**Three-ring paella gas burner that cooks by recipe**

**Who and why**
- Restaurants and caterers cook paella by eye, and one cook is tied to each pan. They want a tabletop gas burner that watches the food with an infrared sensor and sets each flame ring itself.
- Volume: 500 a year.

**Cooking**
- Pans up to 700 mm over the rim (base 620 mm, rim 60 mm high), and small ones with a 300 mm base.
- Loaded pan: 30 kg.
- Full fire, outer, middle and inner ring: 7, 6 and 3 kW. Low fire: 3.5, 2.5 and 1.6 kW. Any setting between.
- The sensor reads the middle of the food. The cook must be able to stir and take the pan away.
- Recipes are chosen at a panel and loaded from a USB stick.

**Supplies**
- Propane at 37 mbar, through a hose with a flat gasket onto a G1/2 male thread (ISO 228).
- 230 V mains.

**Size and place**
- At most 750 mm wide, 1,250 mm long and 460 mm high. At most 28 kg.
- Stands level on a table that falls 1.5 in 100 in any direction.
- Busy kitchen: heat, grease, spills, draughts.

**Safety and abuse**
- Loss of flame or of mains shuts off all gas.
- Gas parts tight at 150 mbar.
- Withstands a 200 N downward tug on the hose, and an 80 N outward push on whatever carries the sensor.
- Must pass EN 203-1.

**Our shop and suppliers**
- As usual in catering equipment: machining, casting, moulding, sheet metal, presswork, tube work, welding, enamelling, painting, electronics assembly and catalogue parts.

---

**What the brief comes down to**

- Heat: 16 kW under a 700 mm pan, in three zones that are each set freely.
- Loads: 300 N from the pan, 80 N at the sensor, 200 N at the hose.
- Propane is heavier than air, so a leak must find its way out through the floor.
- At 500 a year, simple press tools pay. Elsewhere I prefer laser, brake, lathe and mill.

**Where everything stands**

1. **The controls go behind the rings.** Under them, the valves would reach z 133 mm, while the inner ring's sole is at 91. The burner would have to rise 42 mm, plus some 30 mm for a shield and air. That makes 411 mm into 483, over the limit. Behind, the whole is 660 x 1097 x 411 mm.

2. **The sensor looks in from the rim.** A head over the middle could stand at most 237 mm above the pan's rim, in the way of the paddle. A fixed arm holds the sensor at a radius of 325 mm and z 384, looking 34° down. Its line meets the axis at 384 − 325 × tan 34° = 165 mm, just above the pan seat at 163.

**Rings, flames and pan**

3. **Each ring is two pressed shells of 1.21 mm DC01.** Cast iron with 4 mm walls would weigh about 11 kg for three rings against 4.6 kg, and push the burner to about 32 kg. Rolled tube, 41 mm wide on the inner ring's 63 mm radius, would stretch its outer wall by a third. The shells are drawn, drilled, fused along their flanges and enamelled.

4. **Ports are 1.6 mm, at about 10 W per mm².** The outer ring has 367 ports, or 738 mm², for 7 kW. All but seven lie in a zigzag on the outer shoulder; the inner ring has another row toward its centre.

5. **One pilot lights all three rings.** Three igniters and three flame probes would triple what can foul. A box-section pilot lies across the rings, and short rows of ports carry its flame over their crowns. The middle ring's shoulder has no ports beside the two thermocouples, so they prove the pilot alone.

6. **Six bent bars carry the pan.** They are S235, 25.4 x 4 mm, each with an outer seat and an inner one for small pans, both at z 163.
   - Tipping: midway between three bars, about 160 N on the rim would tip a full pan, and 27 N an empty one of 5 kg. Six bars move the tipping edge out to 200 mm: 300 N × 200 / (350 − 200) = 400 N for the full pan, and 65 N for the empty one.
   - Level seats: with the inner one 11 mm lower, bases between about 365 and 395 mm would rest on the slopes between.
   - Strength: a stiff pan may rest on two opposite bars, with 150 N on each, 31 mm from its outer leg: 4,650 N·mm / 68 mm³ = 68 MPa. The lug that it stands on is weakest at the 19 mm hole for a foot: 150 N × 45 mm / 64 mm³ = 105 MPa. A bowed base may load the inner seats alone, 35 mm from the middle ring: 150 N × 35 mm / 68 mm³ = 77 MPa. That ring shares the load among all six bars: 50 N × 66 mm / 68 mm³ = 49 MPa.
   - Footing: all six lugs are alike, but only every other one has a foot. From the three without, the outer ring alone could carry the load to the next bar: 150 N × 271 mm / 1,700 mm³ = 24 MPa.

7. **A rolled windshield of 660 mm stands 82 mm off the table.** Air enters below it. The pan sits 5 mm above its rim.

**Metering and shutting the gas**

8. **Each ring has a motor-driven needle.** Switched solenoids would give steps only. A captive stepper moves a brass needle 6 mm at 0.025 mm a step, in a 3 mm throat. The open area runs from 0.30 to 3.6 mm².
   - Full fire, outer: a 1.55 mm jet passes about 8.3 kW at 37 mbar (discharge coefficient 0.8), and 7.3 kW behind the open needle. Middle and inner, with 1.45 and 0.95 mm, give 6.6 and 3.1 kW.
   - Low fire, inner: the needle's thickest part is 2.935 ± 0.01 mm, in a throat reamed to 3 H7. That leaves 0.30 mm² and 1.2 kW, or 0.40 mm² and 1.5 kW at the loosest. At 2.9 mm it would leave 0.46 mm² and 1.7 kW, against 1.6. As 0.01 mm on the diameter shifts the gap by 0.046 mm², the lift for each low fire is set by flow on the bench, and stored in the controller.
   - Force: at an assumed 1 N per mm of squeezed seal, the seat's 14 mm take 14 N, and friction at the stem perhaps 5 N, against 25 N rated; to be tested. The screw locks itself.

9. **One safety valve stands before everything.** A coil lifts it, a thermocouple holds it, a spring shuts it.
   - Lifting needs 2.6 N of spring at full lift; the coil gives 4 N.
   - Holding needs 0.25 A × 53 mΩ = 13 mV of the thermocouple's 25.
   - Two transistors in that loop open when mains or controller fail.

10. **Manifold and safety body are machined from 6061 bar.** Castings would need tools and leak checks for porosity. Needles, injectors and holders are turned brass.

11. **The venturis slide.** With its set screw slack, each moves 28 mm into its feed tube and bares the injector. It also swivels on its holder, because welded tubes never stand quite true.

**Frame, arm and housing**

12. **A hoop of 4.76 mm S235 ties feet, brackets and housing rails together.** Burner and frame weigh about 13 kg around the axis, and the housing about 12 near y 550. The centre of mass falls near y 270, behind the rear frame foot at 231, so the housing has two feet of its own.

13. **The arm is S355, 40 x 4.76 mm, slotted 8.1 mm for the lead's conduit.** At its foot, 80 N × 308 mm / 120 mm³ = 205 MPa. S235 would leave almost no margin. A 32 mm star knob clamps it. On a 23 mm one, a hand gives just about the 830 N needed; on this one, about 830 × 32 / 23 = 1,150 N, with 7 mm free to either cheek of the bracket.

14. **The housing is folded DC01 with two bays.** A bulkhead separates gas train and electrics. Only the gas bay has vents, in floor and side. A bracket with a hexagon hole holds the inlet pipe 66 mm out from the safety valve.

**Bought parts and leads**

- Bought: steppers, magnet unit, thermocouples, electrode, igniter, 24 V supply, mains inlet, display, infrared array, germanium window, feet, fittings and seals.
- Leads pass the bulkhead in membrane grommets.
- The sensor's lead is PTFE. It runs down the conduit and round the hoop to a connector outside the gas bay, apart from the spark lead.

**Making**

- Press: ring shells. Laser and brake: housing, brackets, arm.
- Rolls: hoop and windshield. Tube bender: feed tubes, conduit, gas lines.
- Lathe and mill: gas train, venturis, sensor cover.
- The burner is welded and enamelled as one; the frame is welded and painted.

**Assembly and service**

1. Fit pilot jet, pilot line, thermocouples and electrode to the burner.
2. Screw the windshield to the hoop, lower the burner in, and bolt its six toes.
3. Build the gas train on the bench, leak test it and set its low fires. Fit it in the tray with its inlet pipe and the electrics.
4. Push the venturis into their tubes, slide the housing on, and screw it down. Draw the venturis back and lock them.
5. Tighten the pilot line at the manifold, leak test again, connect the leads, and close the cover. Clamp the arm with its star knob and plug in its lead.

For service, the cover comes off with four screws, and the arm with one knob once its lead is unplugged and out of its clips.

**Check against the brief**

| Target | Verdict |
|---|---|
| 700 mm pan | Met only if centred: 3.6 mm free at the arm, about 5 mm at the heat deflector. Nothing centres it yet: it needs stops, or both must stand further off. Whether one with a bowed base rocks on the inner seats is to be tested |
| 300 mm base | Met, on the inner seats; heating, with the base 36 mm above the inner ring, is to be tested |
| 30 kg pan | Lugs met for a centred pan, 105 of 235 MPa. The bars' 77 MPa isn't shown to hold: over the flames S235 weakens, to some 110 MPa at 600 °C, so their temperature is to be measured, and the bars thickened if they run hotter. Setting the pan down on one seat puts up to 300 N × 45 mm / 64 mm³ = 211 MPa on a lug before any shock; this is to be tested, and the lug thickened if it bends |
| Full fire 7, 6, 3 kW | By calculation 7.3, 6.6, 3.1, but not certain: at a discharge coefficient of 0.75, outer and inner would give 6.9 and 2.9. To be measured, and the jets bored wider if short |
| Low fire | By calculation 3.5, 2.5 and 1.6 kW, at lifts of 2.25, 1.55 and 1.1 mm; to be tested on all three rings |
| Any setting between | Met, in 150 steps or more from low to full fire |
| Sensor on the middle | Met. Its temperature, limit 125 °C, is to be tested |
| Stirring, taking the pan away | Met with a limit: a 700 mm pan rises about 110 mm, then must slide away from the arm |
| Panel, USB recipes | Panel and USB socket are drawn; the recipe software is still to be written and tried |
| Propane, G1/2, 230 V | Met |
| Size | Met: 660 x 1097 x 411 mm; 421 high with the feet right out |
| 28 kg | Met, 26 kg |
| Fall of 1.5 in 100 | Met: 14.2 mm needed over the longest span of 946 mm, 19 mm available |
| Heat, grease, spills and draughts | To be tested, also for the electronics' temperature and with grease on the sensor's window |
| Flame or mains loss | Met by design for mains and the pilot's flame; closing time to be tested. A ring that goes out alone isn't sensed: the pilot must be proved to relight it, or each ring needs its own probe |
| 150 mbar | To be tested on every gas train |
| 200 N on the hose | Bracket legs met, about 8 of 235 MPa; the tray, round the bracket's nuts and under the safety valve, is to be tested |
| 80 N at the sensor | Arm met, 205 of 355 MPa. The knob must clamp with about 830 N, and a hand gives it about 1,150; knob and bracket are to be tested |
| EN 203-1 | To be tested, carbon monoxide and lighting all round above all: the six bars stand over about a seventh of the middle ring's flames, and before a quarter of the inner ring's outer ones |
| 500 a year | Met with simple press tools |

**Trade-off still open**

- Pan handles must point away from the arm. The buyer is to be asked whether cooks can work so; if not, the arm must move out.

design.py (build123d, millimetres) builds the pieces and their assembly, and ends with product, the parts list, where each made piece names the folder of its shop programs. Its other words: bodies: what moves as one, the first standing still; joins: how the copies of a body hold; joints: a tree, each at 0 in the pose drawn; after: joints that move first; holds_by: the pair that keeps a setting, or hand, or load; stops: copies that meet at the end of a range; springs: their two ends; cables: drawn only; order: each copy with the way it comes from, and how far; show: about six seconds of the product at work; carries: the load of its use; yearly: how many are made in a year; spec: the ratings, loads, sizes and flows of such a product; aside: pushed off its place meanwhile; drives: what moves each axis; tools: tool points with their payload. Part 1 of 4:

FILE: design.py
"""Three-ring paella burner with infrared sensor, motor valves and a recipe controller."""

import math
from itertools import pairwise

from build123d import *


def sin(angle):
    return math.sin(math.radians(angle))


def cos(angle):
    return math.cos(math.radians(angle))


def tan(angle):
    return math.tan(math.radians(angle))


def polar(r, angle, z=0):
    return Vector(r * cos(angle), r * sin(angle), z)


# ---------------------------------------------------------------- sizes
# The origin lies on the table under the rings' centre; the housing and the cook are toward +y.

# Stock sheet, and the inside radius of its bends
THIN, SHEET, STOUT, PLATE, THICK = 1.21, 1.9, 2.28, 3.04, 4.76
BEND_R = 2
CLEAR = {2: 2.4, 3: 3.4, 4: 4.5, 5: 5.5, 6: 6.6}  # clearance holes
PITCH = {2: 0.4, 3: 0.5, 4: 0.7, 5: 0.8, 6: 1, 8: 1.25, 16: 2}
CLINCH = {3: (4.2, 6.3, 1.5), 4: (5.4, 7.9, 2), 5: (6.4, 8.7, 2), 6: (8.7, 11, 4)}  # hole, body, height
SETTING_SLOT, LOOSE_HOLE = 2.5, 6.5  # they take up what welding and folding leave
DRILL_POINT = 118

# Flame rings: two pressed shells each, stepping down toward the centre
RINGS = ("Outer", "Middle", "Inner")
RING_R = {"Outer": 271, "Middle": 161, "Inner": 63}
SEAM_Z = {"Outer": 127, "Middle": 118, "Inner": 109}
SHELL_H, FLANGE_HALF, WALL_HALF, CROWN_HALF, SOLE_HALF = 18, 27, 20.6, 12, 19.3
SHOULDER, SHOULDER_R, ROOT_R, SOLE_R = 7.6, 5, 3.2, 4.2
PORT_D, PORT_ROWS = 1.6, (-1.6, 1.6)  # about 10 W to a square millimetre of port
PORTS = {"Outer": 180, "Middle": 140, "Inner": 56}  # in each row of the zigzag
EYE_PORTS = 40  # toward the centre of the inner ring
CARRY_PORTS, CARRY_ANGLE = (-9, -4.5, 0, 4.5, 9), {"Outer": -2.2, "Inner": -10}  # they carry the pilot's flame over the crown
BLANK_FROM, BLANK_TO = -9.5, 2.5  # beside the thermocouples the middle ring has no ports, so that they prove the pilot alone
BLANK_CARRY = [(3 + 1.5 * k, -3.5 - 1.5 * k) for k in range(5)]  # out and round, from the pilot to the first port past the blank

# Feed tubes, under the rings
FEED_D, FEED_WALL, FEED_BEND_R, FEED_RISE, FEED_IN = 25.4, 1.2, 50.8, 60, 8
FEED_HOLE = (FEED_D + 0.2, round((FEED_D + 0.2) / sin(FEED_RISE) + THIN / tan(FEED_RISE), 1))  # an ellipse, for the slanting tube
FEED_PITCH, FEED_MIDDLE = 60, 36  # off centre, to pass the rear foot
FEED_X = {"Outer": FEED_MIDDLE + FEED_PITCH, "Middle": FEED_MIDDLE - FEED_PITCH, "Inner": FEED_MIDDLE}
VENTURI_L, VENTURI_BODY, VENTURI_IN, VENTURI_FLOOR, THROAT_D, THROAT_END, MOUTH_D = 70, 32, 10, 10, 15, 36, 18.5
AIR_D, AIR_AT, VENTURI_GAP, VENTURI_GROOVE_D, VENTURI_GROOVE_AT, SET_SCREW_L = 14, 20, 2, 20.6, 65, 6
FEED_MOUTH_D, VENTURI_LEAD_IN, VENTURI_TURN = 24.6, 1, 30
VENTURI_SLIDE = VENTURI_L - VENTURI_BODY - VENTURI_IN

# Pan supports and the lugs that they stand on
LEG_ANGLES = (346, 226, 106, 46, 286, 166)  # the first three lugs have feet
BAR_W, BAR_T, BAR_R, WELD_GAP = 25.4, 4, 6, 0.15
PAN_Z = 163
LUG_Z, LUG_W, LUG_NOSE, LEG_SCREW_R, LEG_HEEL_R, LEG_TOE_R = 52, 36, 11, 195, 208, 185

# Levelling feet
FOOT_R, PAD_D, PAD_H = 240, 34, 13
FOOT_M, FOOT_TOP, LOCK_H = 16, 80, 8
REAR_FOOT_M, REAR_FOOT_TOP, REAR_PAD_AF, REAR_PAD_H, REAR_LOCK_H, REAR_FOOT_AT = 8, 43, 30, 6, 4, (100, 735)
FOOT_TRAVEL, REAR_FOOT_TRAVEL = (-10, 21), (-12, 9)  # out and in: they level a fall of 2 in 100 either way
WELD_NUT = {16: (24, 13, 19), 8: (14, 6.5, 10.5)}  # DIN 929: across flats, height, hole

# Hoop, rails and brackets
HOOP_R, HOOP_Z, HOOP_H = 260, 50, 36
HOOP_FROM, HOOP_TO = 100, 423  # open where the feed tubes pass
HOOP_SLOTS, HOOP_SLOT_Z, HOOP_SLOT_W = ((245, 259), (281, 295), (317, 338)), 76, 5
RAIL_H, RAIL_END, RAIL_FOOT, RAIL_FOOT_ANGLE, RAIL_R = 30, 383, 24, 59, 4
BRACKET_ANGLES = (234, 306, 270)
BRACKET_W, BRACKET_Z, CHEEK_END, CHEEK_TIP, EAR_L, EAR_TIP, EAR_ANGLE, EAR_SCREW_Z = 53, 77, 310, 5, 15, 12, 8, 66
TAB_W, BRACKET_R, TAB_TOP, LOW_TAB_TOP, KEY_SLOT, KEY_SLOT_FROM = 38, 3, 140, 102, 10.5, 306

# Windshield
BAND_R, BAND_Z, BAND_H, BAND_EAR_END, BAND_FLAT = 330, 82, 76, 351, 8
SLOT_Z, SLOT_W, SLOT_FROM, SLOT_TO = 102.5, 3.5, 15, 39

# Sensor arm
ARM_ANGLE = BRACKET_ANGLES[0]
ARM_W, ARM_R, ARM_BEND_R, ARM_TOE_R, ARM_CORNER = 40, 340, 16, 268, 4
ARM_KINK_Z, ARM_KNEE_Z, ARM_OUT, ARM_IN, ARM_HEAD = 152, 305, 14, 34, 119
CONDUIT_D, CONDUIT_WALL, CONDUIT_HOOK, CONDUIT_KICK, CONDUIT_END = 7.938, 0.8, 135, 35, 8
KICK_AT, KICK_L = 6, 12  # before the head, and into it
ARM_SLOT, ARM_SLOT_TO, KNOB_R, KNOB_M, KNOB_STUD = 8.1, 1, 297.5, 6, 12
HEAD_AT, HEAD_W, HEAD_L, HEAD_H, HEAD_CORNER, HEAD_EDGE = 70, 30, 46, 14.5, 2, 1.5
EYE_AT, WINDOW_D, APERTURE_D, FLARE_D = 25, 11, 7, 12
GASKET_T, GASKET_GAP, GASKET_NOTCH = 1, 0.8, 2
CAN_D, CAN_H, CAN_LEADS_D = 9.3, 5.7, 5.84  # the MLX90641's TO-39 can, and the circle of its leads
HEAD_SCREWS = ((10, 5.5), (-10, 41.5))
HEAD_POCKET, HEAD_CHANNEL, HEAD_WALL, HEAD_NOTCH, POCKET_R = (26, 25), 13, 2, (8.4, 8), 2.5
BOARD_T = 1.6
SENSOR_BOARD, SENSOR_SCREW_X = (24, 23), 9
SENSOR_LEDGE = CAN_H + BOARD_T
CHANNEL_END = EYE_AT + HEAD_POCKET[1] / 2
SENSOR_SCREWS, SENSOR_HOLE = [(side * SENSOR_SCREW_X, 0) for side in (-1, 1)], 2.2
HEAD_HOLES = [(x, y, 3, 0, 6.5, 8.5) for x, y in HEAD_SCREWS] + [(side * SENSOR_SCREW_X, EYE_AT, 2, SENSOR_LEDGE, 4.2, 5.5) for side in (-1, 1)]  # x, y, M, from, thread, drill

# Pilot burner: it lies across the rings, on the slope of their steps
PILOT_ANGLE, PILOT_SLOPE, PILOT_REST_R = 80, 6, 150
PILOT_W, PILOT_H, PILOT_WALL, PILOT_CORNER, PILOT_FROM, PILOT_TO = 12.7, 9.525, 1, 1.5, 64, 268
PILOT_PORT_D, COUPLE_PORT_D, PILOT_PORT_FROM, PILOT_PORT_PITCH, PILOT_PORTS = 1, 2.5, 69, 5, 40
HOOD_FROM, HOOD_TO, HOOD_W, HOOD_LIP, HOOD_LIP_FROM = 172, PILOT_TO, 28, 8, 217
POST_AT, POST_L, POST_D, POST_FOOT_D, POST_NECK, POST_BORE = 222, 40, 12.7, 15.875, 26, 9
POST_AIR_D, POST_AIR_AT = 4, 17
COUPLES_AT, ELECTRODE_AT, PROBE_SIDE, PROBE_LOBE, SPARK_GAP = (199, 214), 229, -12, 7, 3
LINE_D, LINE_WALL, LINE_BEND_R = 6.35, 0.8, 12.7

# Housing
FRONT_Y, PARTITION_Y, REAR_Y, FLOOR_Z = 320.5, 391, 762.5, 19
FLOOR_TOP = FLOOR_Z + SHEET
FRONT_HALF, TAPER, WALL_FLANGE, CORNER_RELIEF = 121, 1.75, 11, 4
COVER_Z, COVER_RISE, CREST_Y, CREST_R, PANEL_SLOPE = 160.8, 8.5, 620, 60, 35
COVER_HALF, CREST_HALF, LIP_H, LIP_CHAMFER, COVER_CORNER = 125.5, 138.5, 22, 12, 3
LIP_SCREW_X, LIP_SCREW_Z, REAR_SCREW_Z = 98, 150.5, 93
DEFLECTOR_HALF, DEFLECTOR_Z, DEFLECTOR_LEAN, DEFLECTOR_L, DEFLECTOR_CORNER = 112, 163, 55, 32, 26
SIDE_SCREWS = ((342, 100), (342, 140))  # y and z, through the windshield's ears
RAIL_SCREWS = ((342, 65), (372, 65))
GROMMET_X, GROMMET_Z, GROMMET_HOLE, GROMMET_BORE = {"couples": 6, "spark": 66}, 86, 12, 8
FEED_NOTCH, LINE_NOTCH, VENT_W, VENT_L, VENT_PITCH = 30, 22, 5, 44, 14
FLOOR_VENTS, SIDE_VENTS = ((0, 440, 16), (-104, 570, 2), (-104, 630, 2)), (560, 120, 5)  # in the gas bay only: middle of the row, and count
BULKHEAD_X, BULKHEAD_Y, DRAIN_D, DRAINS = -78, 535, 4, ((-60, 735), (70, 745), (110, 548))  # the electrics' bay
TAPE_W, TAPE_T, TAPE_GAP, TAPE_FROM, TAPE_TO, COVER_GAP = 8, 3, 2, 405, 757, 0.1

# Control panel, from the middle of the display
PANEL_AT = 76.5
OVERLAY, OVERLAY_TOP, OVERLAY_T, OVERLAY_CORNERS = (184, 108), 23, 0.5, (5, 16)
VIEW, LIGHT, LIGHT_AT, PANE_LAP, PANE_T = (76, 22), (78, 5), -79.5, 2, 2
PAD_AT, ARROW_X, ARROW_Y, SOFT_KEY_AT = -50.5, 16, 15.5, (24, -20.5)
KEYS = [  # x, y, width, height
    *[(side * SOFT_KEY_AT[0], SOFT_KEY_AT[1], 16, 8) for side in (-1, 1)],
    *[(side * ARROW_X, PAD_AT, 13, 10) for side in (-1, 1)],
    *[(0, PAD_AT + side * ARROW_Y, 10, 12.5) for side in (-1, 1)],
    (0, PAD_AT, 12, 12),
]
KEY_PROUD, MAT_T, MAT, MAT_AT, MAT_PIN_D, SWITCH_H, KEY_GAP = 0.8, 1, (72, 59), -44.5, 4, 5.1, 0.2
MAT_POSTS = [(x, y) for x in (-31, 31) for y in (-33, -70)] + [(0, -21)]
STANDOFF_L, BOARD_HOLE = 10, 3.2
PANEL_BOARD, PANEL_BOARD_AT, PANEL_WINDOW = (120, 122), -27, (80, 28)
PANEL_SCREWS = [(x, y) for x in (-55, 55) for y in (10, -72)]
PANEL_PLUG, COVER_STUD_AT = (-36, -52), (-75, -30)
DISPLAY, BEZEL, DISPLAY_PINS, DISPLAY_PINS_AT, SPACER_L = (98, 60), (97, 40, 9.5), 16, (-21.95, 27.5), 10  # the standard 2004 module
DISPLAY_SCREWS = [(x, y) for x in (-46.5, 46.5) for y in (-27.5, 27.5)]

# Gas train
MANIFOLD_Y, MANIFOLD_W, MANIFOLD_H, MANIFOLD_FROM, MANIFOLD_TO = 500, 44.45, 57.15, -55, 119
MANIFOLD_TOP, MANIFOLD_FACE = FLOOR_TOP + MANIFOLD_H, MANIFOLD_Y - MANIFOLD_W / 2
OUTLET_H, OUTLET_DEPTH, GALLERY_DOWN, GALLERY_D = 15.5, 26, 16.5, 11.8
FEED_Z, LINE_Z = FLOOR_TOP + OUTLET_H, MANIFOLD_TOP - GALLERY_DOWN
CHAMBER_D, SEAT_DOWN, SEAT_D, SEAT_MOUTH_D, SEAL_D, SEAL_DEPTH = 16, 29.5, 3, 7.5, 21.5, 1.5
PORT_M, PORT_THREAD, PILOT_PORT_DEPTH = 10, 13, 18  # M10 x 1
JET_WASHER, PORT_WASHER, MAGNET_WASHER = (8, 6.2, 1), (13.5, 10.2, 1), (27, 22.2, 1.5)  # outside, bore, thickness
PORT_FACE = MANIFOLD_FACE - PORT_WASHER[2]
R_EIGHTH, R_QUARTER, R_THREE_EIGHTHS, PIPE_TAPER = (9.728, 0.907), (13.157, 1.337), (16.662, 1.337), 1 / 16  # EN 10226
G_HALF = (20.955, 1.814)  # ISO 228
PLUG_L, M4_THREAD, M4_DEPTH, M5_THREAD, M5_DEPTH = 9, 13.5, 16.5, 10, 13
MANIFOLD_SCREWS = [(x, y) for x in (-44, 66) for y in (-14, 14)]
BONNET_D, BONNET_H, BONNET_SPIGOT, GUIDE_D, GUIDE_TOP, MOTOR_SEAT_D = 44.45, 30, 6, 8, 12, 12.2
BONNET_BOLT_R, BONNET_BOLTS, MOTOR_BOLTS, VENT_D, VENT_Z = 17.5, (45, 225), (135, 315), 2, 18
SPIGOT_D, MOTOR_THREAD, MOTOR_DEPTH, LEAD_IN = CHAMBER_D - 0.06, 7, 9, 0.5
STROKE, NEEDLE_TOP, NEEDLE_D, NEEDLE_BODY_D, NEEDLE_BODY_TOP = 6, 9.5, 7.95, 9, -13
NECK_D, NECK_L, COLLAR_D, COLLAR_L, SEAT_SEAL_DOWN = 3.1, 1.5, 3.7, 0.2, 0.63  # shut, the O-ring is squeezed by 17%
METERING = ((0.8, 2.935), (3.5, 2.7), (6, 2.1), (7, 1.7))  # lift, and the needle's diameter in the seat's throat
SIMMER = {"Outer": 2.25, "Middle": 1.55, "Inner": 1.1}
NEEDLE_SHOULDER, THROAT_Z, ROD_THREAD, ROD_DEPTH = -SEAT_DOWN, -SEAT_DOWN - (SEAT_MOUTH_D - SEAT_D) / 2, 5.5, 7.5
COLLAR_Z = NEEDLE_SHOULDER - NECK_L - COLLAR_L
NEEDLE_TIP = [*((d, THROAT_Z - lift) for lift, d in METERING[::-1]), (METERING[0][1], COLLAR_Z - (COLLAR_D - METERING[0][1]) / 2), (COLLAR_D, COLLAR_Z)]
GROOVE_D, GROOVE_W, GROOVE_Z = 5.6, 2, -1
HEX_AF, HEX_L, STUB_L, RELIEF_L, JET_M, JET_DRILL, JET_THREAD = 14.287, 6, 12, 2, 6, 5.2, 8  # jets M6 x 0.75
NOSE_D, NOSE_L, UNION_M, UNION_L, SOCKET_D, SOCKET_L = 10, 14, 12, 11, 6.4, 8
LAND_D, LAND_W = 11, 4
LAND_FROM, LAND_TO = (HEX_L + VENTURI_GAP + (VENTURI_FLOOR + side * LAND_W) / 2 for side in (-1, 1))
OLIVE_D, OLIVE_TIP_D, OLIVE_BELT, OLIVE_ANGLE = 8.4, 6.9, 2.5, 60
VENTURI_SPIGOT_D, VENTURI_SEAT_D = FEED_D - 2 * FEED_WALL - 0.4, LAND_D + 0.2
JET_AF, JET_HEX, JET_STUB, JET_CONE, JET_BACK_D, JET_LAND = 7.938, 4, 7.5, 1.5, 3.5, 3
JET_RELIEF, JET_TIP_D = 1.5, 3
JET_BORE = {"Outer": 1.55, "Middle": 1.45, "Inner": 0.95}
PILOT_BORE, PILOT_BORE_PITCH = 0.27, 1.2
LINK_D, LINK_WALL, LINK_BEND_R, LINK_LEVEL = 9.525, 0.8, 19.05, 45
SAFETY_AT, SAFETY_H, SAFETY_BOLT, SAFETY_LIFT = (-104, 690), 57, 16, 3
SAFETY_SEAT, SAFETY_PORT_D, SAFETY_LIP_D, SAFETY_LIP_H = 28, 8, 9.2, 1
MAGNET_M, MAGNET_DRILL, MAGNET_STUB, INLET_H, INLET_DRILL = 22, 20.5, 9, 36, 15
DISC_D, DISC_T, DISC_SQUEEZE = 12.8, 2, 0.05  # the spring alone presses the disc, with 1.2 bar on the lip
POPPET_D, POPPET_T, POPPET_HUB, CUP_D, CUP_DEPTH = 15, 2, (8, 8), 13, 1.5
PLUNGER_D, SWIVEL_D, SWIVEL_DEPTH, PIN_D, PIN_DOWN = 4, 4.4, 7, 2, 3.5
POPPET_TOP = DISC_T + POPPET_T + POPPET_HUB[1]
SPRING_D, SPRING_WIRE, SPRING_FREE, SPRING_COILS = 10, 0.6, 26, 6  # 1.9 N shut, 2.6 N open
MAGNET_Z = SAFETY_H + MAGNET_WASHER[2]
SPRING_L = MAGNET_Z - SAFETY_SEAT - MAGNET_STUB - DISC_T + DISC_SQUEEZE - POPPET_T
INLET_AF, INLET_BORE, INLET_L, INLET_STUB, INLET_THREAD, NIPPLE_AT = 22.225, 9.8, 126, 8, 17, 100
INLET_STEP, INLET_TAPPED, PIPE_RELIEF = 50, 11.5, 3.15
STRAINER_D, STRAINER_L, STRAINER_T, STRAINER_GRIP = 10, 14, 0.4, 0.09
STRAINER_SEAT = INLET_L - LEAD_IN - STRAINER_L
GAUGE_L, TAPER_L, RUN_OUT = 6.4, 11, 3  # R3/8 to EN 10226, from its tip: the gauge plane, the useful thread
TAPER_D = {s: R_THREE_EIGHTHS[0] + (s - GAUGE_L) * PIPE_TAPER for s in (1, TAPER_L)}
INLET_TAPER = [(TAPER_D[1] - 2, -INLET_STUB), *((d, s - INLET_STUB) for s, d in TAPER_D.items()), (TAPER_D[TAPER_L], TAPER_L + RUN_OUT - INLET_STUB)]
STAY_AT, STAY_Z, STAY_H, STAY_HALF, STAY_HEEL, STAY_TOE, STAY_PLAY = 66, 28, 48, 26, 40, 64, 0.5  # the inlet's bracket
STAY_SCREWS = [(y, z) for y in (-55, 55) for z in (38, 66)]
NIPPLE_DRILL, NIPPLE_DEPTH, NIPPLE_THREAD = 8.8, 10.5, 7
SAFETY_INLET_DEPTH, SAFETY_OUTLET_DEPTH = MANIFOLD_W / 2 - 4, MANIFOLD_W / 2 + 2

# Electrics
MAIN_BOARD, MAIN_BOARD_AT = (160, 100), (-16, 635)
MAIN_SCREWS = [(x, y) for x in (-75, -14, 75) for y in (-45, 45)]
PLUGS = {  # on the main board
    "hold": (-58, -42), "pick-up": (-28, -42), "Middle": (3, -42), "Inner": (28, -42), "Outer": (55, -42),
    "sensor": (72, -20), "couple 2": (72, 8), "igniter": (72, 30),
    "supply": (-60, 42), "usb": (-33, 42), "panel": (3, 42),
}
SUPPLY, SUPPLY_AT, SUPPLY_SCREWS = (82, 99, 30), (79, 645), (-27.5, 27.5)
IGNITER, IGNITER_AT, IGNITER_SCREWS, TOWER_AT, TOWER_H = (50, 34, 24), (78, 572), (-31, 31), (-12, -6), 32
MAINS_AT, MAINS_HOLE, MAINS_SCREWS = (640, 88), (47, 27.5), (-20, 20)
USB_AT, USB_HOLE, USB_SCREWS = (-30, 62), (16, 9), (-15, 15)
EARTHS_AT, STUD_L = [(15, y) for y in (722, 736, 750)], 8  # for the power supply, the inlet and the cover
LEAD_Z, LEAD_D, CLIP_RISE, CLIP_MOUTH, CLIP_ANGLES = 57, 4, 13, 3.2, (135, 170, 205)
PLUG_D, PLUG_AT, SENSOR_WAY_AT = 10, (435, 70), (500, 100)  # y and z on the outside of the gas bay, away from the flames
WAYS_X, WAYS_Y = {**FEED_X, **GROMMET_X, "sensor": -60}, {"pick-up": 650, "hold": 690}  # the leads' ways through the bulkhead

# Bought units
MOTOR_NOSE, MOTOR_FLANGE, MOTOR_H = BONNET_H - NEEDLE_TOP - STROKE, 1, 15
WAYS_Z = MANIFOLD_TOP + BONNET_H + MOTOR_H / 2
MAGNET_H, MAGNET_CORE = 34, 12
COUPLE_M, COUPLE_THREAD, COUPLE_LEAD_D, INTERRUPTER_H, COUPLE_NUT_H = 9, 6, 3, 12, 4  # M9 x 1
PLUNGER_L = MAGNET_Z + MAGNET_CORE - SAFETY_LIFT - (SAFETY_SEAT - DISC_SQUEEZE + POPPET_TOP)
NUT_THREAD, NUT_NOSE = 9, 6
COUPLING_AF, COUPLING_L, COUPLING_STOP, COUPLING_BORE = 17, 22, 10, 7.5
PROBE_TAIL, FLAME_H = 12, POST_NECK - STOUT + PILOT_H / 2
MAINS_DEPTH, MAINS_FLANGE = 28, 3
USB_DEPTH = 26
LUG_T, LUG_L, TOOTHED_WASHER, LEG_WASHER = 0.8, 16, (8, 4.3, 0.5), (11, 6.4, 0.7)
CONNECTOR_HALF = 30

BASE = (Align.CENTER, Align.CENTER, Align.MIN)
TOP = (Align.CENTER, Align.CENTER, Align.MAX)
FLIP = Rot(180, 0, 0)
CUT = Mode.SUBTRACT


# ---------------------------------------------------------------- places
def facing(point, way, across=None):
    """The place at point whose z looks along way."""
    return Plane(origin=point, z_dir=way, x_dir=across).location


def half_width(y):
    return FRONT_HALF + (y - FRONT_Y) * tan(TAPER)


def on_side(side, y, z, out=0):
    """A place on the outside of a side wall, looking out, with its y up."""
    normal = Vector(side * cos(TAPER), -sin(TAPER), 0)
    return facing(Vector(side * half_width(y), y, z) + normal * out, normal, Vector(0, 0, 1).cross(normal))


def on_round(r, angle, z):
    """A place on an upright cylinder about the burner's axis, looking out, with its y up."""
    return facing(polar(r, angle, z), polar(1, angle), polar(1, angle + 90))


def on_cross_wall(x, y, z, way):
    return facing((x, y, z), (0, way, 0), (-way, 0, 0))


def at(place, x=0, y=0, z=0):
    return (place * Pos(x, y, z)).position


CREST = Vector(CREST_Y, COVER_Z + (CREST_Y - FRONT_Y + STOUT / 2) * tan(COVER_RISE))
EAVE = Vector(REAR_Y + STOUT / 2, CREST.Y - (REAR_Y + STOUT / 2 - CREST_Y) * tan(PANEL_SLOPE))
COVER_LINE = [Vector(FRONT_Y - STOUT / 2, COVER_Z - LIP_H), Vector(FRONT_Y - STOUT / 2, COVER_Z), CREST, EAVE, EAVE - Vector(0, LIP_H)]
PANEL = Pos(0, CREST.X, CREST.Y) * Rot(-PANEL_SLOPE, 0, 0) * Pos(0, PANEL_AT, STOUT / 2) * Rot(0, 0, 180)
PANEL_BOARD_PLACE = PANEL * Pos(0, 0, -STANDOFF_L - BOARD_T)
DISPLAY_PLACE = PANEL_BOARD_PLACE * Pos(0, 0, -SPACER_L - BOARD_T)
MAIN_BOARD_PLACE = Pos(*MAIN_BOARD_AT, FLOOR_Z + STANDOFF_L) * Rot(0, 0, -90)

ARM = Rot(0, 0, ARM_ANGLE)
ARM_FOOT_Z = BRACKET_Z - THICK / 2
KNEE = Vector(ARM_R + (ARM_KNEE_Z - ARM_KINK_Z) * tan(ARM_OUT), ARM_KNEE_Z)
ARM_LINE = [Vector(ARM_TOE_R, ARM_FOOT_Z), Vector(ARM_R, ARM_FOOT_Z), Vector(ARM_R, ARM_KINK_Z), KNEE, KNEE + polar(ARM_HEAD, 90 + ARM_IN)]
HEAD = facing((KNEE.X, 0, KNEE.Y), (cos(ARM_IN), 0, sin(ARM_IN)), (0, 1, 0)) * Pos(0, HEAD_AT, THICK / 2)
HEAD_RIM = ARM * HEAD * Pos(0, 0, GASKET_GAP)
HOOK = Vector(ARM_R, ARM_FOOT_Z + ARM_BEND_R * (1 - tan(CONDUIT_HOOK / 2)))
KICK = KNEE + polar(HEAD_AT - KICK_AT, 90 + ARM_IN)
CONDUIT_LINE = [Vector(p.X, 0, p.Y) for p in (
    HOOK + polar(ARM_BEND_R * tan(CONDUIT_HOOK / 2) + CONDUIT_END, 270 - CONDUIT_HOOK), HOOK, *ARM_LINE[2:4],
    KICK, KICK + polar(KICK_L, 90 + ARM_IN - CONDUIT_KICK))]
SENSOR_BOARD_PLACE = HEAD_RIM * Pos(0, EYE_AT, SENSOR_LEDGE) * Rot(0, 180, 0)

PILOT = Rot(0, 0, PILOT_ANGLE) * Pos(PILOT_REST_R, 0, SEAM_Z["Middle"] + SHELL_H + 0.05) * Rot(0, -PILOT_SLOPE, 0) * Pos(-PILOT_REST_R, 0, 0)
PROBES = PILOT * Pos(0, 0, STOUT - POST_NECK)
POST_UNION = PILOT * Pos(POST_AT, 0, -POST_L - PORT_WASHER[2]) * FLIP
LINE_START = at(POST_UNION, z=HEX_L + UNION_L - SOCKET_L)
LINE_KNEE = at(POST_UNION, z=(POST_UNION.position.Z - LINE_Z) / cos(PILOT_SLOPE))
MANIFOLD_UNION = on_cross_wall(LINE_KNEE.X, PORT_FACE, LINE_Z, -1)
PILOT_LINE = [LINE_START, LINE_KNEE, at(MANIFOLD_UNION, z=HEX_L + UNION_L - SOCKET_L)]

MANIFOLD = Pos(0, MANIFOLD_Y, MANIFOLD_TOP)
VALVES = {ring: MANIFOLD * Pos(FEED_X[ring], 0, 0) for ring in RINGS}
OUTLETS = {ring: on_cross_wall(FEED_X[ring], PORT_FACE, FEED_Z, -1) for ring in RINGS}
SAFETY = Pos(*SAFETY_AT, FLOOR_TOP)
SAFETY_BOLTS = [(x * SAFETY_BOLT, y * SAFETY_BOLT) for x in (-1, 1) for y in (-1, 1)]
SAFETY_IN, SAFETY_OUT = facing((-MANIFOLD_W / 2, 0, INLET_H), (-1, 0, 0), (0, 1, 0)), on_cross_wall(0, -MANIFOLD_W / 2, OUTLET_H, -1)
DISC = SAFETY * Pos(0, 0, SAFETY_SEAT - DISC_SQUEEZE)
MAGNET_PLACE = SAFETY * Pos(0, 0, MAGNET_Z) * Rot(0, 0, 180)
INTERRUPTER = SAFETY * Pos(0, 0, MAGNET_Z + MAGNET_H)
SWIVEL = Pos(0, 0, POPPET_TOP - PIN_DOWN) * Rot(0, 90, 0)
INLET = SAFETY * SAFETY_IN
STAY_FIXINGS = [on_side(-1, SAFETY_AT[1] + y, z) for y, z in STAY_SCREWS]
NIPPLE = facing((0, -INLET_AF / 2, NIPPLE_AT), (0, -1, 0), (1, 0, 0))
MANIFOLD_BOLTS = [(FEED_X[ring] + BONNET_BOLT_R * cos(a), BONNET_BOLT_R * sin(a)) for ring in RINGS for a in BONNET_BOLTS]
MANIFOLD_PORTS = [(FEED_X[ring], OUTLET_H - MANIFOLD_H, OUTLET_DEPTH) for ring in RINGS] + [(LINE_KNEE.X, -GALLERY_DOWN, PILOT_PORT_DEPTH)]  # x, z, depth
GALLERY_ENDS = [facing((x, 0, -GALLERY_DOWN), (way, 0, 0)) for x, way in ((MANIFOLD_FROM, -1), (MANIFOLD_TO, 1))]
COUPLINGS = [MANIFOLD * GALLERY_ENDS[0], SAFETY * SAFETY_OUT]
LINK_LINE = [at(COUPLINGS[0], z=COUPLING_STOP), Vector(SAFETY_AT[0], MANIFOLD_Y, LINE_Z), at(COUPLINGS[1], z=LINK_LEVEL), at(COUPLINGS[1], z=COUPLING_STOP)]
SET_SCREW = on_round(FEED_D / 2, 90, VENTURI_FLOOR / 2)

MAINS, IGNITER_PLACE = on_side(1, *MAINS_AT), Pos(*IGNITER_AT, FLOOR_TOP)
USB = on_cross_wall(USB_AT[0], REAR_Y, USB_AT[1], 1)
SIDE_FIXINGS = [(side, y, z) for side in (1, -1) for y, z in (*SIDE_SCREWS, *RAIL_SCREWS)]
FRONT_FIXINGS = [on_cross_wall(side * LIP_SCREW_X, FRONT_Y, LIP_SCREW_Z, -1) for side in (1, -1)]
REAR_FIXINGS = [on_cross_wall(side * LIP_SCREW_X, REAR_Y, REAR_SCREW_Z, 1) for side in (1, -1)]
REAR_FEET = [Pos(side * REAR_FOOT_AT[0], REAR_FOOT_AT[1], 0) for side in (1, -1)]
UNDER_MANIFOLD = [Pos(x, MANIFOLD_Y + y, FLOOR_Z) for x, y in MANIFOLD_SCREWS]
UNDER_SAFETY = [SAFETY * Pos(x, y, -SHEET) for x, y in SAFETY_BOLTS]
UNDER_SUPPLY = [Pos(SUPPLY_AT[0], SUPPLY_AT[1] + y, FLOOR_Z) for y in SUPPLY_SCREWS]
UNDER_IGNITER = [IGNITER_PLACE * Pos(x, 0, -SHEET) for x in IGNITER_SCREWS]
UNDER_BOARD = [MAIN_BOARD_PLACE * Pos(x, y, -STANDOFF_L) for x, y in MAIN_SCREWS]
EARTHS = [*(Pos(x, y, FLOOR_Z) for x, y in EARTHS_AT), PANEL * Pos(*COVER_STUD_AT) * FLIP]
SENSOR_WAY = on_side(-1, *SENSOR_WAY_AT)
WAYS = {**{name: on_cross_wall(x, BULKHEAD_Y, WAYS_Z, 1) for name, x in WAYS_X.items()},
        **{name: facing((BULKHEAD_X, y, WAYS_Z), (1, 0, 0)) for name, y in WAYS_Y.items()}}


def feed_line(ring):
    """The centre line of a feed tube, from the venturi into the sole of its ring."""
    x, sole = FEED_X[ring], SEAM_Z[ring] - SHELL_H
    y = math.sqrt(RING_R[ring] ** 2 - x * x)
    start = PORT_FACE - HEX_L - VENTURI_GAP - VENTURI_L + VENTURI_IN
    return [Vector(x, start, FEED_Z), Vector(x, y + (sole - FEED_Z) / tan(FEED_RISE), FEED_Z), Vector(x, y - FEED_IN / tan(FEED_RISE), sole + FEED_IN)]


def support_line():
    """The middle of a pan support, from the inner ring's seam over both humps to its toe."""
    inner, outer = RING_R["Inner"] + FLANGE_HALF + WELD_GAP + BAR_T / 2, RING_R["Outer"] - FLANGE_HALF + WELD_GAP - BAR_T / 2
    seat, dip, toe = PAN_Z - BAR_T / 2, SEAM_Z["Middle"] + SHELL_H + BAR_T / 2, LUG_Z + THICK + BAR_T / 2
    middle = RING_R["Middle"]
    return [Vector(p) for p in (
        (inner, SEAM_Z["Inner"] - 5), (inner, seat), (middle - 23, seat), (middle - 11, dip), (middle + 15, dip),
        (middle + 33, seat), (outer - 14, seat), (outer, SEAM_Z["Outer"]), (LEG_HEEL_R, toe), (LEG_TOE_R, toe))]


def port_places(ring):
    """A place for each flame port, looking out of the ring."""
    def on_shoulder(side, row):
        down = SHOULDER / 2 + row * sin(45)
        return Pos(RING_R[ring] + side * (CROWN_HALF + down), 0, SHELL_H - THIN / 2 - down) * Rot(0, side * 45, 0)

    def on_crown(x):
        return Pos(RING_R[ring] + x, 0, SHELL_H - THIN / 2)

    rows = [(1, row, PORTS[ring], k / 2) for k, row in enumerate(PORT_ROWS)] + [(-1, 0, EYE_PORTS, 0)] * (ring == "Inner")
    ports = [((k + shift) * 360 / count, on_shoulder(side, row)) for side, row, count, shift in rows for k in range(count)]
    if ring in CARRY_ANGLE:
        carriers = [on_crown(x) for x in CARRY_PORTS] + [on_shoulder(-1, row) for row in PORT_ROWS] * (ring == "Outer")
        ports += [(PILOT_ANGLE + CARRY_ANGLE[ring], port) for port in carriers]
    else:
        ports = [(angle, port) for angle, port in ports if not BLANK_FROM < angle - PILOT_ANGLE < BLANK_TO]
        ports += [(PILOT_ANGLE + turn, on_crown(x)) for x, turn in BLANK_CARRY]
    return [Rot(0, 0, angle) * port for angle, port in ports]


def feed_hole(ring):
    """The place where the feed tube passes the lower shell, looking along the tube."""
    _, knee, end = feed_line(ring)
    way = (end - knee).normalized()
    return facing(end - way * ((FEED_IN - THIN / 2) / sin(FEED_RISE)) - Vector(0, 0, SEAM_Z[ring]), way)


EAR_SCREWS = [(angle + side * EAR_ANGLE, EAR_SCREW_Z) for angle in BRACKET_ANGLES for side in (-1, 1)]
CLIP_SCREWS = [(angle, LEAD_Z + CLIP_RISE) for angle in CLIP_ANGLES]
PILOT_HOLES = [(facing((x, -PILOT_W / 2, PILOT_H / 2), (0, -1, 0)), COUPLE_PORT_D if x in COUPLES_AT else PILOT_PORT_D)
               for x in (PILOT_PORT_FROM + k * PILOT_PORT_PITCH for k in range(PILOT_PORTS))] + [(Pos(POST_AT, 0, 0) * FLIP, POST_BORE - 1)]
SOCKET_CLIP = on_side(-1, PLUG_AT[0], PLUG_AT[1] + CLIP_RISE)
CONNECTOR = on_side(-1, *PLUG_AT, 1 + PLUG_D / 2) * Rot(0, 90, 0)


# ---------------------------------------------------------------- features
def shifted(corners, by):
    """A polyline moved to its left."""
    lefts = [Vector(-(b - a).Y, (b - a).X).normalized() for a, b in pairwise(corners)]
    mitres = [lefts[0], *((a + b) / (1 + a.dot(b)) for a, b in pairwise(lefts)), lefts[-1]]
    return [p + m * by for p, m in zip(corners, mitres)]


def under_cover(gap, start, end):
    """A wall's top edge, gap under the cover: y and z of its start, of the crest with its radius, and of its end."""
    crest = shifted(COVER_LINE, -STOUT / 2 - gap)[2]
    return [(start, crest.Y - (crest.X - start) * tan(COVER_RISE)), (crest.X, crest.Y, CREST_R - STOUT / 2 - gap), (end, crest.Y - (end - crest.X) * tan(PANEL_SLOPE))]


def bent_strip(plane, corners, t, radii):
    """The section of a strip t thick, whose middle runs through corners and rounds them on radii."""
    corners = [Vector(p) for p in corners]
    radii = radii if isinstance(radii, list) else [radii] * (len(corners) - 2)
    turns = [math.copysign(1, (b - a).cross(c - b).Z) for a, b, c in zip(corners, corners[1:], corners[2:])]
    left, right = shifted(corners, t / 2), shifted(corners, -t / 2)
    with BuildSketch(plane) as section:
        with BuildLine():
            FilletPolyline(left, radius=[r - turn * t / 2 for r, turn in zip(radii, turns)])
            FilletPolyline(right, radius=[r + turn * t / 2 for r, turn in zip(radii, turns)])
            Line(left[0], right[0])
            Line(left[-1], right[-1])
        make_face()
    return section.sketch


def fold(plane, a, b, t, angle, radius=BEND_R):
    """The bend on the edge a-b of a sheet that lies on plane, and the plane of the flange beyond it.
    The flange lies to the left of a-b, and a positive angle folds it up."""
    a, b, up = plane.from_local_coords(a), plane.from_local_coords(b), plane.z_dir
    along = (b - a).normalized()
    centre, way = (a + up * (t + radius), along) if angle > 0 else (a - up * radius, -along)
    bend = Solid.revolve(Face(Wire.make_polygon([a, b, b + up * t, a + up * t])), abs(angle), Axis(centre, way))
    turn = Axis((0, 0, 0), way)
    return bend, Plane(centre + (a - centre).rotate(turn, abs(angle)), along, up.rotate(turn, abs(angle)))


def outline(plane, *corners):
    """A polygon of corners (x, y), or (x, y, radius) where it is rounded."""
    with BuildSketch(plane) as sketch:
        with BuildLine():
            Polyline([c[:2] for c in corners], close=True)
        make_face()
        for x, y, radius in (c for c in corners if len(c) == 3):
            fillet(sketch.vertices().sort_by_distance((x, y, 0))[0], radius)
    return sketch.sketch


def half_section(*corners):
    """A turned piece's section, as diameters and heights."""
    return outline(Plane.XZ, *[(d / 2, z) for d, z in corners])


def hexagon(across_flats, z=0):
    with BuildSketch(Plane.XY.offset(z)) as sketch:
        RegularPolygon(across_flats / 2, 6, major_radius=False)
    return sketch.sketch


def point_length(d):
    return d / 2 / tan(DRILL_POINT / 2)


def olive_cone(d):
    """How far the cone of an olive runs from its belt to the diameter d."""
    return (OLIVE_D - d) / 2 / tan(OLIVE_ANGLE / 2)


def drilled(d, depth, thread_d=0, thread_depth=0):
    """The room of a drilled hole under z = 0, with its thread if it is tapped."""
    mouth = [(thread_d, 0), (thread_d, -thread_depth), (d, -thread_depth)] if thread_d else [(d, 0)]
    with BuildPart() as hole:
        revolve(half_section((0, 0), *mouth, (d, -depth), (0, -depth - point_length(d))), Axis.Z)
    return hole.part


def bent_tube(corners, radius, d, wall):
    with BuildPart() as tube:
        with BuildLine() as path:
            FilletPolyline(corners, radius=radius)
        with BuildSketch(Plane(corners[0], z_dir=corners[1] - corners[0])):
            Circle(d / 2)
            Circle(d / 2 - wall, mode=CUT)
        sweep(path=path.wire())
    return tube.part


def setting_slot(place, m, t):
    """The room of a short slot along the x of place, through a sheet t thick on either side."""
    with BuildPart() as slot:
        with BuildSketch(Plane(place)):
            SlotCenterToCenter(SETTING_SLOT, CLEAR[m])
        extrude(amount=1.5 * t, both=True)
    return slot.part


def round_slot(r, z, width, start, end):
    """The room of a slot with round ends in a rolled band of radius r."""
    with BuildPart() as slot:
        with BuildSketch(Plane.XZ.rotated((0, 0, start))):
            with Locations((r, z)):
                Rectangle(12, width)
        revolve(axis=Axis.Z, revolution_arc=end - start)
        with Locations(on_round(r, start, z), on_round(r, end, z)):
            Cylinder(width / 2, 11)
    return slot.part


def key_outlines(plane, play):
    with BuildSketch(plane) as sketch:
        for x, y, w, h in KEYS:
            with Locations((x, y)):
                if w == h:
                    Circle(w / 2 + play)
                else:
                    SlotOverall(max(w, h) + 2 * play, min(w, h) + 2 * play, rotation=90 * (h > w))
    return sketch.sketch


# ---------------------------------------------------------------- burner
def shell_section(ring, upper, flange=FLANGE_HALF):
    """The section of a shell, from its inner flange over the crown, or under the sole, to its outer flange."""
    way, top = 1 if upper else -1, SHELL_H - THIN / 2
    arch = [(CROWN_HALF, top), (CROWN_HALF + SHOULDER, top - SHOULDER)] if upper else [(SOLE_HALF, top)]
    half = [*arch, (WALL_HALF, THIN / 2), (flange, THIN / 2)]
    line = [(RING_R[ring] - x, way * z) for x, z in half[::-1]] + [(RING_R[ring] + x, way * z) for x, z in half]
    return bent_strip(Plane.XZ, line, THIN, [ROOT_R, *([SHOULDER_R] * 4 if upper else [SOLE_R] * 2), ROOT_R])


def make_upper_shell(ring):
    with BuildPart() as shell:
        revolve(shell_section(ring, upper=True), Axis.Z)
        with Locations(*port_places(ring)):
            Cylinder(PORT_D / 2, 2 * THIN, mode=CUT)
    return shell.part


def make_lower_shell(ring):
    with BuildPart() as shell:
        revolve(shell_section(ring, upper=False), Axis.Z)
        with BuildSketch(Plane(feed_hole(ring).position)):
            Ellipse(FEED_HOLE[0] / 2, FEED_HOLE[1] / 2)
        extrude(amount=2 * THIN, both=True, mode=CUT)
    return shell.part


def make_outer_ring_top():
    return make_upper_shell("Outer")


def make_middle_ring_top():
    return make_upper_shell("Middle")


def make_inner_ring_top():
    return make_upper_shell("Inner")


def make_outer_ring_bottom():
    return make_lower_shell("Outer")


def make_middle_ring_bottom():
    return make_lower_shell("Middle")


def make_inner_ring_bottom():
    return make_lower_shell("Inner")


def feed_tube(ring):
    """Its mouth is countersunk for the venturi's seal."""
    with BuildPart() as tube:
        add(bent_tube(feed_line(ring), FEED_BEND_R, FEED_D, FEED_WALL))
        with Locations(facing(feed_line(ring)[0], (0, 1, 0))):
            CounterSinkHole(FEED_D / 4, FEED_MOUTH_D / 2, FEED_D / 2, 90)
    return tube.part


def make_outer_feed_tube():
    return feed_tube("Outer")


def make_middle_feed_tube():
    return feed_tube("Middle")


def make_inner_feed_tube():
    return feed_tube("Inner")


def make_venturi():
    """The jet draws its primary air through the cross hole, and mixes with it in the throat.
    With its set screw slack the venturi slides into the feed tube, and bares the injector for a change of gas.
    It swivels on the holder's land and in its seal, and so follows a tube that stands up to 2.4 off its place."""
    floor, groove = VENTURI_FLOOR + point_length(THROAT_D - VENTURI_SEAT_D), (VENTURI_GROOVE_AT - GROOVE_W / 2, VENTURI_GROOVE_AT + GROOVE_W / 2)
    with BuildPart() as venturi:
        revolve(half_section(
            (VENTURI_SEAT_D, 0), (FEED_D, 0), (FEED_D, VENTURI_BODY), (VENTURI_SPIGOT_D, VENTURI_BODY),
            (VENTURI_SPIGOT_D, groove[0]), (VENTURI_GROOVE_D, groove[0]), (VENTURI_GROOVE_D, groove[1]), (VENTURI_SPIGOT_D, groove[1]),
            (VENTURI_SPIGOT_D, VENTURI_L - VENTURI_LEAD_IN), (VENTURI_SPIGOT_D - 2 * VENTURI_LEAD_IN, VENTURI_L),
            (MOUTH_D, VENTURI_L), (THROAT_D, THROAT_END), (THROAT_D, floor), (VENTURI_SEAT_D, VENTURI_FLOOR)), Axis.Z)
        with Locations(Pos(0, 0, AIR_AT) * Rot(0, 90, 0)):
            Cylinder(AIR_D / 2, 2 * FEED_D, mode=CUT)
        with Locations(SET_SCREW):
            Hole(4 / 2, FEED_D / 2)
    return venturi.part


def make_pan_support():
    with BuildPart() as support:
        extrude(bent_strip(Plane.XZ, support_line(), BAR_T, BAR_R), BAR_W / 2, both=True)
        with Locations((LEG_SCREW_R, 0, LUG_Z + THICK)):
            Cylinder(CLEAR[6] / 2, BAR_T, align=BASE, mode=CUT)
    return support.part


def make_pilot_tube():
    """Its row of flames runs from the crown of the inner ring to that of the outer."""
    with BuildPart() as tube:
        with BuildSketch(Plane.YZ.offset(PILOT_FROM)):
            with Locations((0, PILOT_H / 2)):
                RectangleRounded(PILOT_W, PILOT_H, PILOT_CORNER)
                RectangleRounded(PILOT_W - 2 * PILOT_WALL, PILOT_H - 2 * PILOT_WALL, PILOT_CORNER - PILOT_WALL, mode=CUT)
        extrude(amount=PILOT_TO - PILOT_FROM)
        for place, d in PILOT_HOLES:
            with Locations(place):
                Hole(d / 2, 1.5 * PILOT_WALL)
    return tube.part


def make_pilot_cap():
    """Its port lights the ring at that end."""
    with BuildPart() as cap:
        with BuildSketch():
            RectangleRounded(PILOT_W - PILOT_WALL, PILOT_H - PILOT_WALL, PILOT_WALL)
            Circle(PORT_D / 2, mode=CUT)
        extrude(amount=THIN)
    return cap.part


def make_pilot_hood():
    """It keeps draughts and spills off the thermocouples."""
    edge = PILOT_W / 2 - HOOD_W + BEND_R + THIN
    bend, lip = fold(Plane.XY, (HOOD_TO, edge), (HOOD_LIP_FROM, edge), THIN, -90)
    lip_l, lip_h = HOOD_TO - HOOD_LIP_FROM, HOOD_LIP - BEND_R
    with BuildPart() as hood:
        extrude(outline(Plane.XY, (HOOD_FROM, edge, 1), (HOOD_TO, edge), (HOOD_TO, PILOT_W / 2 - 1, 1), (HOOD_FROM, PILOT_W / 2 - 1, 1)), THIN, dir=(0, 0, 1))
        add(bend)
        extrude(outline(lip, (0, 0), (lip_l, 0), (lip_l, lip_h, 1), (0, lip_h, 1)), THIN, dir=lip.z_dir)
    return hood.part


def make_pilot_post():
    """The pilot's mixing tube."""
    with BuildPart() as post:
        revolve(half_section(
            (POST_BORE, 0), (POST_D, 0), (POST_D, -POST_NECK), (POST_FOOT_D, -POST_NECK), (POST_FOOT_D, -POST_L),
            (PORT_M, -POST_L), (PORT_M, PORT_THREAD - POST_L), (POST_BORE, PORT_THREAD - POST_L)), Axis.Z)
        with Locations(Pos(0, 0, -POST_AIR_AT) * Rot(0, 90, 0)):
            Cylinder(POST_AIR_D / 2, 2 * POST_D, mode=CUT)
    return post.part


def make_probe_plate():
    near, far, low, high = COUPLES_AT[0] - PROBE_LOBE, ELECTRODE_AT + PROBE_LOBE, PROBE_SIDE - PROBE_LOBE, POST_D / 2 + 4
    with BuildPart() as plate:
        with BuildSketch():
            add(outline(Plane.XY, (near, low, 4), (far, low, 4), (far, high, 4), (POST_AT - PROBE_LOBE, high, 4), (near, PROBE_SIDE + PROBE_LOBE, 4)))
            with Locations(*[(x, PROBE_SIDE) for x in (*COUPLES_AT, ELECTRODE_AT)]):
                Circle((JET_M + 0.4) / 2, mode=CUT)
            with Locations((POST_AT, 0)):
                Circle((POST_D + 0.3) / 2, mode=CUT)
        extrude(amount=STOUT)
    return plate.part


def make_pilot_line():
    return bent_tube(PILOT_LINE, LINE_BEND_R, LINE_D, LINE_WALL)


# ---------------------------------------------------------------- frame and windshield
def make_hoop():
    with BuildPart() as hoop:
        with BuildSketch(Plane.XZ.rotated((0, 0, HOOP_FROM))):
            with Locations((HOOP_R - THICK / 2, HOOP_Z + HOOP_H / 2)):
                Rectangle(THICK, HOOP_H)
        revolve(axis=Axis.Z, revolution_arc=HOOP_TO - HOOP_FROM)
        for start, end in HOOP_SLOTS:
            add(round_slot(HOOP_R, HOOP_SLOT_Z, HOOP_SLOT_W, start, end), mode=CUT)
        for m, screws in ((5, EAR_SCREWS), (4, CLIP_SCREWS)):
            with Locations(*[on_round(HOOP_R, angle, z) for angle, z in screws]):
                Cylinder(m / 2, 3 * THICK, mode=CUT)
    return hoop.part


def make_foot_lug():
    with BuildPart() as lug:
        with BuildSketch():
            add(outline(Plane.XY, (LEG_SCREW_R - LUG_NOSE, -LUG_NOSE, 10), (FOOT_R, -LUG_W / 2), (HOOP_R, -LUG_W / 2),
                        (HOOP_R, LUG_W / 2), (FOOT_R, LUG_W / 2), (LEG_SCREW_R - LUG_NOSE, LUG_NOSE, 10)))
            Circle(HOOP_R - THICK, mode=Mode.INTERSECT)
            with Locations((FOOT_R, 0)):
                Circle(WELD_NUT[FOOT_M][2] / 2, mode=CUT)
            with Locations((LEG_SCREW_R, 0)):
                SlotCenterToCenter(SETTING_SLOT, CLEAR[6], mode=CUT)
        extrude(amount=THICK)
    return lug.part


def make_rail():
    """It ties the hoop to a side wall of the housing; turned over, it serves the other side."""
    end = on_side(1, RAIL_END, 0, PLATE / 2).position
    along, normal = Vector(sin(TAPER), cos(TAPER)), polar(1, RAIL_FOOT_ANGLE)
    corner = end - along * ((end.dot(normal) - HOOP_R - PLATE / 2) / along.dot(normal))
    with BuildPart() as rail:
        extrude(bent_strip(Plane.XY, [end, corner, corner + polar(RAIL_FOOT, RAIL_FOOT_ANGLE - 90)], PLATE, RAIL_R + PLATE / 2), RAIL_H / 2, both=True)
        for y, z in RAIL_SCREWS:
            add(setting_slot(on_side(1, y, z - HOOP_Z - RAIL_H / 2), 5, PLATE), mode=CUT)
    return rail.part

def make_bracket(tab_top):
    """A channel with gusset cheeks from the hoop to the windshield. The arm is clamped under the first.
    Its web bears on the hoop above the screws, and its cheeks below them."""
    t, r, web = PLATE, BRACKET_R, Plane.XY.offset(BRACKET_Z)
    half, inside = BRACKET_W / 2 - r - t, BRACKET_W / 2 - t
    corner = (HOOP_R - inside * sin(EAR_ANGLE)) / cos(EAR_ANGLE)
    start = corner + (r + t) * tan(45 - EAR_ANGLE / 2)
    end = math.sqrt((BAND_R - SHEET) ** 2 - (TAB_W / 2) ** 2) - r - t
    drop, length, tab_h = BRACKET_Z - r - HOOP_Z, CHEEK_END - start, tab_top - BRACKET_Z - r - t
    cheek_bend, cheek = fold(web, (start, half), (CHEEK_END, half), t, -90, r)
    ear_bend, ear = fold(cheek, (0, 2), (0, drop), t, 90 - EAR_ANGLE, r)
    tab_bend, tab = fold(web, (end, TAB_W / 2), (end, -TAB_W / 2), t, 90, r)
    with BuildPart() as bracket:
        add(cheek_bend)
        extrude(outline(cheek, (0, 0), (length, 0), (length, CHEEK_TIP), (3, drop), (0, drop)), t, dir=cheek.z_dir)
        add(ear_bend)
        extrude(outline(ear, (0, 0), (drop - 2, 0), (EAR_TIP, EAR_L, 3), (0, EAR_L, 3)), t, dir=ear.z_dir)
        with Locations(on_round(HOOP_R, EAR_ANGLE, EAR_SCREW_Z)):
            Cylinder(CLEAR[5] / 2, 3 * t, mode=CUT)
        mirror(about=Plane.XZ)
        extrude(outline(web, (start, -half), (CHEEK_END, -half), (end, -TAB_W / 2), (end, TAB_W / 2), (CHEEK_END, half), (start, half),
                        (HOOP_R, half - 3), (HOOP_R, 3 - half)), t, dir=(0, 0, 1))
        add(tab_bend)
        extrude(outline(tab, (0, 0), (TAB_W, 0), (TAB_W, tab_h, 8), (0, tab_h, 8)), t, dir=tab.z_dir)
        with BuildSketch(web):
            with Locations((KEY_SLOT_FROM + 20, 0)):
                SlotOverall(40, KEY_SLOT)
            with Locations((KNOB_R, 0)):
                Circle(CLINCH[KNOB_M][0] / 2)
        extrude(amount=r + t + 3, mode=CUT)
    return bracket.part


def make_band_bracket():
    return make_bracket(TAB_TOP)


def make_middle_bracket():
    return make_bracket(LOW_TAB_TOP)


def make_windshield():
    along, out = Vector(sin(TAPER), cos(TAPER)), Vector(cos(TAPER), -sin(TAPER))
    end = on_side(1, BAND_EAR_END, 0, SHEET + BEND_R).position
    reach = end.dot(along) - math.sqrt((BAND_R + BEND_R) ** 2 + BAND_FLAT ** 2 - end.dot(out) ** 2)
    centre = end - along * reach  # of the bend between band and ear
    way = centre.normalized().rotate(Axis.Z, -math.degrees(math.atan2(BAND_FLAT, BAND_R + BEND_R)))
    with BuildPart() as band:
        with BuildSketch(Plane.XY.offset(BAND_Z)):
            with BuildLine():
                for r, bend_r in ((BAND_R, BEND_R), (BAND_R - SHEET, BEND_R + SHEET)):
                    Line(way * r, centre - way * bend_r)
                    ThreePointArc(centre - way * bend_r, centre - (way + out).normalized() * bend_r, centre - out * bend_r)
                    Line(centre - out * bend_r, end - out * bend_r)
                Line(end - out * BEND_R, end - out * (BEND_R + SHEET))
                mirror(about=Plane.YZ)
                for r in (BAND_R, BAND_R - SHEET):
                    ThreePointArc(way * r, (0, -r), (-way.X * r, way.Y * r))
            make_face()
        extrude(amount=BAND_H, dir=(0, 0, 1))
        for turn in (0, 180):
            for start, stop in ((SLOT_FROM, SLOT_TO), (-SLOT_TO, -SLOT_FROM)):
                add(round_slot(BAND_R, SLOT_Z, SLOT_W, turn + start, turn + stop), mode=CUT)
        for place in (on_side(side, y, z) for side in (1, -1) for y, z in SIDE_SCREWS):
            add(setting_slot(place, 5, SHEET), mode=CUT)
    return band.part


# ---------------------------------------------------------------- sensor arm
def make_arm():
    """The conduit lies in its slot, whose open end slips over the knob's screw."""
    slot_line = [*ARM_LINE[:4], KNEE + polar(HEAD_AT + ARM_SLOT_TO, 90 + ARM_IN)]
    with BuildPart() as arm:
        extrude(bent_strip(Plane.XZ, ARM_LINE, THICK, ARM_BEND_R), ARM_W / 2, both=True)
        across = arm.edges().filter_by(lambda edge: abs(edge.length - THICK) < 1e-3)
        fillet(across.sort_by(Axis.Z)[-2:] + across.sort_by(Axis.X)[:2], ARM_CORNER)
        extrude(bent_strip(Plane.XZ, slot_line, 2 * THICK, ARM_BEND_R), ARM_SLOT / 2, both=True, mode=CUT)
        with Locations(HEAD * Pos(0, ARM_SLOT_TO, -THICK / 2)):
            Cylinder(ARM_SLOT / 2, 1.5 * THICK, mode=CUT)
        with Locations(*[HEAD * Pos(x, y) for x, y in HEAD_SCREWS]):
            Cylinder(CLEAR[3] / 2, 3 * THICK, mode=CUT)
        with Locations(HEAD * Pos(0, EYE_AT)):  # the window's seat is wider away from the food
            CounterSinkHole(APERTURE_D / 2, WINDOW_D / 2, 2 * THICK, 90)
        with Locations(HEAD * Pos(0, EYE_AT, -THICK) * FLIP):  # the flare frees the sensor's view
            CounterSinkHole(APERTURE_D / 2, FLARE_D / 2, THICK, 90)
    return arm.part


def make_conduit():
    return bent_tube(CONDUIT_LINE, ARM_BEND_R, CONDUIT_D, CONDUIT_WALL)


def make_sensor_cover():
    with BuildPart() as cover:
        with BuildSketch():
            with Locations((0, HEAD_L / 2)):
                RectangleRounded(HEAD_W, HEAD_L, HEAD_CORNER)
        extrude(amount=HEAD_H)
        fillet(cover.edges().group_by(Axis.Z)[-1], HEAD_EDGE)
        with BuildSketch():
            with Locations((0, EYE_AT)):
                RectangleRounded(*HEAD_POCKET, POCKET_R)
        extrude(amount=SENSOR_LEDGE, mode=CUT)
        with BuildSketch():
            with Locations((0, (HEAD_WALL + CHANNEL_END) / 2)):
                RectangleRounded(HEAD_CHANNEL, CHANNEL_END - HEAD_WALL, POCKET_R)
        extrude(amount=HEAD_H - HEAD_WALL, mode=CUT)
        Box(HEAD_NOTCH[0], 4 * HEAD_WALL, HEAD_NOTCH[1], align=BASE, mode=CUT)
        for x, y, m, z, thread, depth in HEAD_HOLES:
            with Locations(Pos(x, y, z) * FLIP):
                add(drilled(m - PITCH[m], depth, m, thread), mode=CUT)
    return cover.part


def make_head_gasket():
    """It seals the cover's rim and the window's seat, and lets the sensor press the window softly.
    Silicone sealant fills the notch round the conduit."""
    with BuildPart() as gasket:
        with BuildSketch():
            with Locations((0, HEAD_L / 2)):
                RectangleRounded(HEAD_W, HEAD_L, HEAD_CORNER)
            SlotCenterToCenter(2 * GASKET_NOTCH, CONDUIT_D, rotation=90, mode=CUT)
            with Locations((0, EYE_AT)):
                Circle(APERTURE_D / 2, mode=CUT)
            with Locations(*HEAD_SCREWS):
                Circle(CLEAR[3] / 2, mode=CUT)
        extrude(amount=GASKET_T)
    return gasket.part


def bare_board(size, holes, hole_d=BOARD_HOLE, middle=(0, 0)):
    with BuildPart() as board:
        with BuildSketch():
            with Locations(middle):
                RectangleRounded(*size, 2)
            with Locations(*holes):
                Circle(hole_d / 2, mode=CUT)
        extrude(amount=BOARD_T)
    return board.part


def make_sensor_board():
    return bare_board(SENSOR_BOARD, SENSOR_SCREWS, SENSOR_HOLE)


def make_main_board():
    return bare_board(MAIN_BOARD, MAIN_SCREWS)
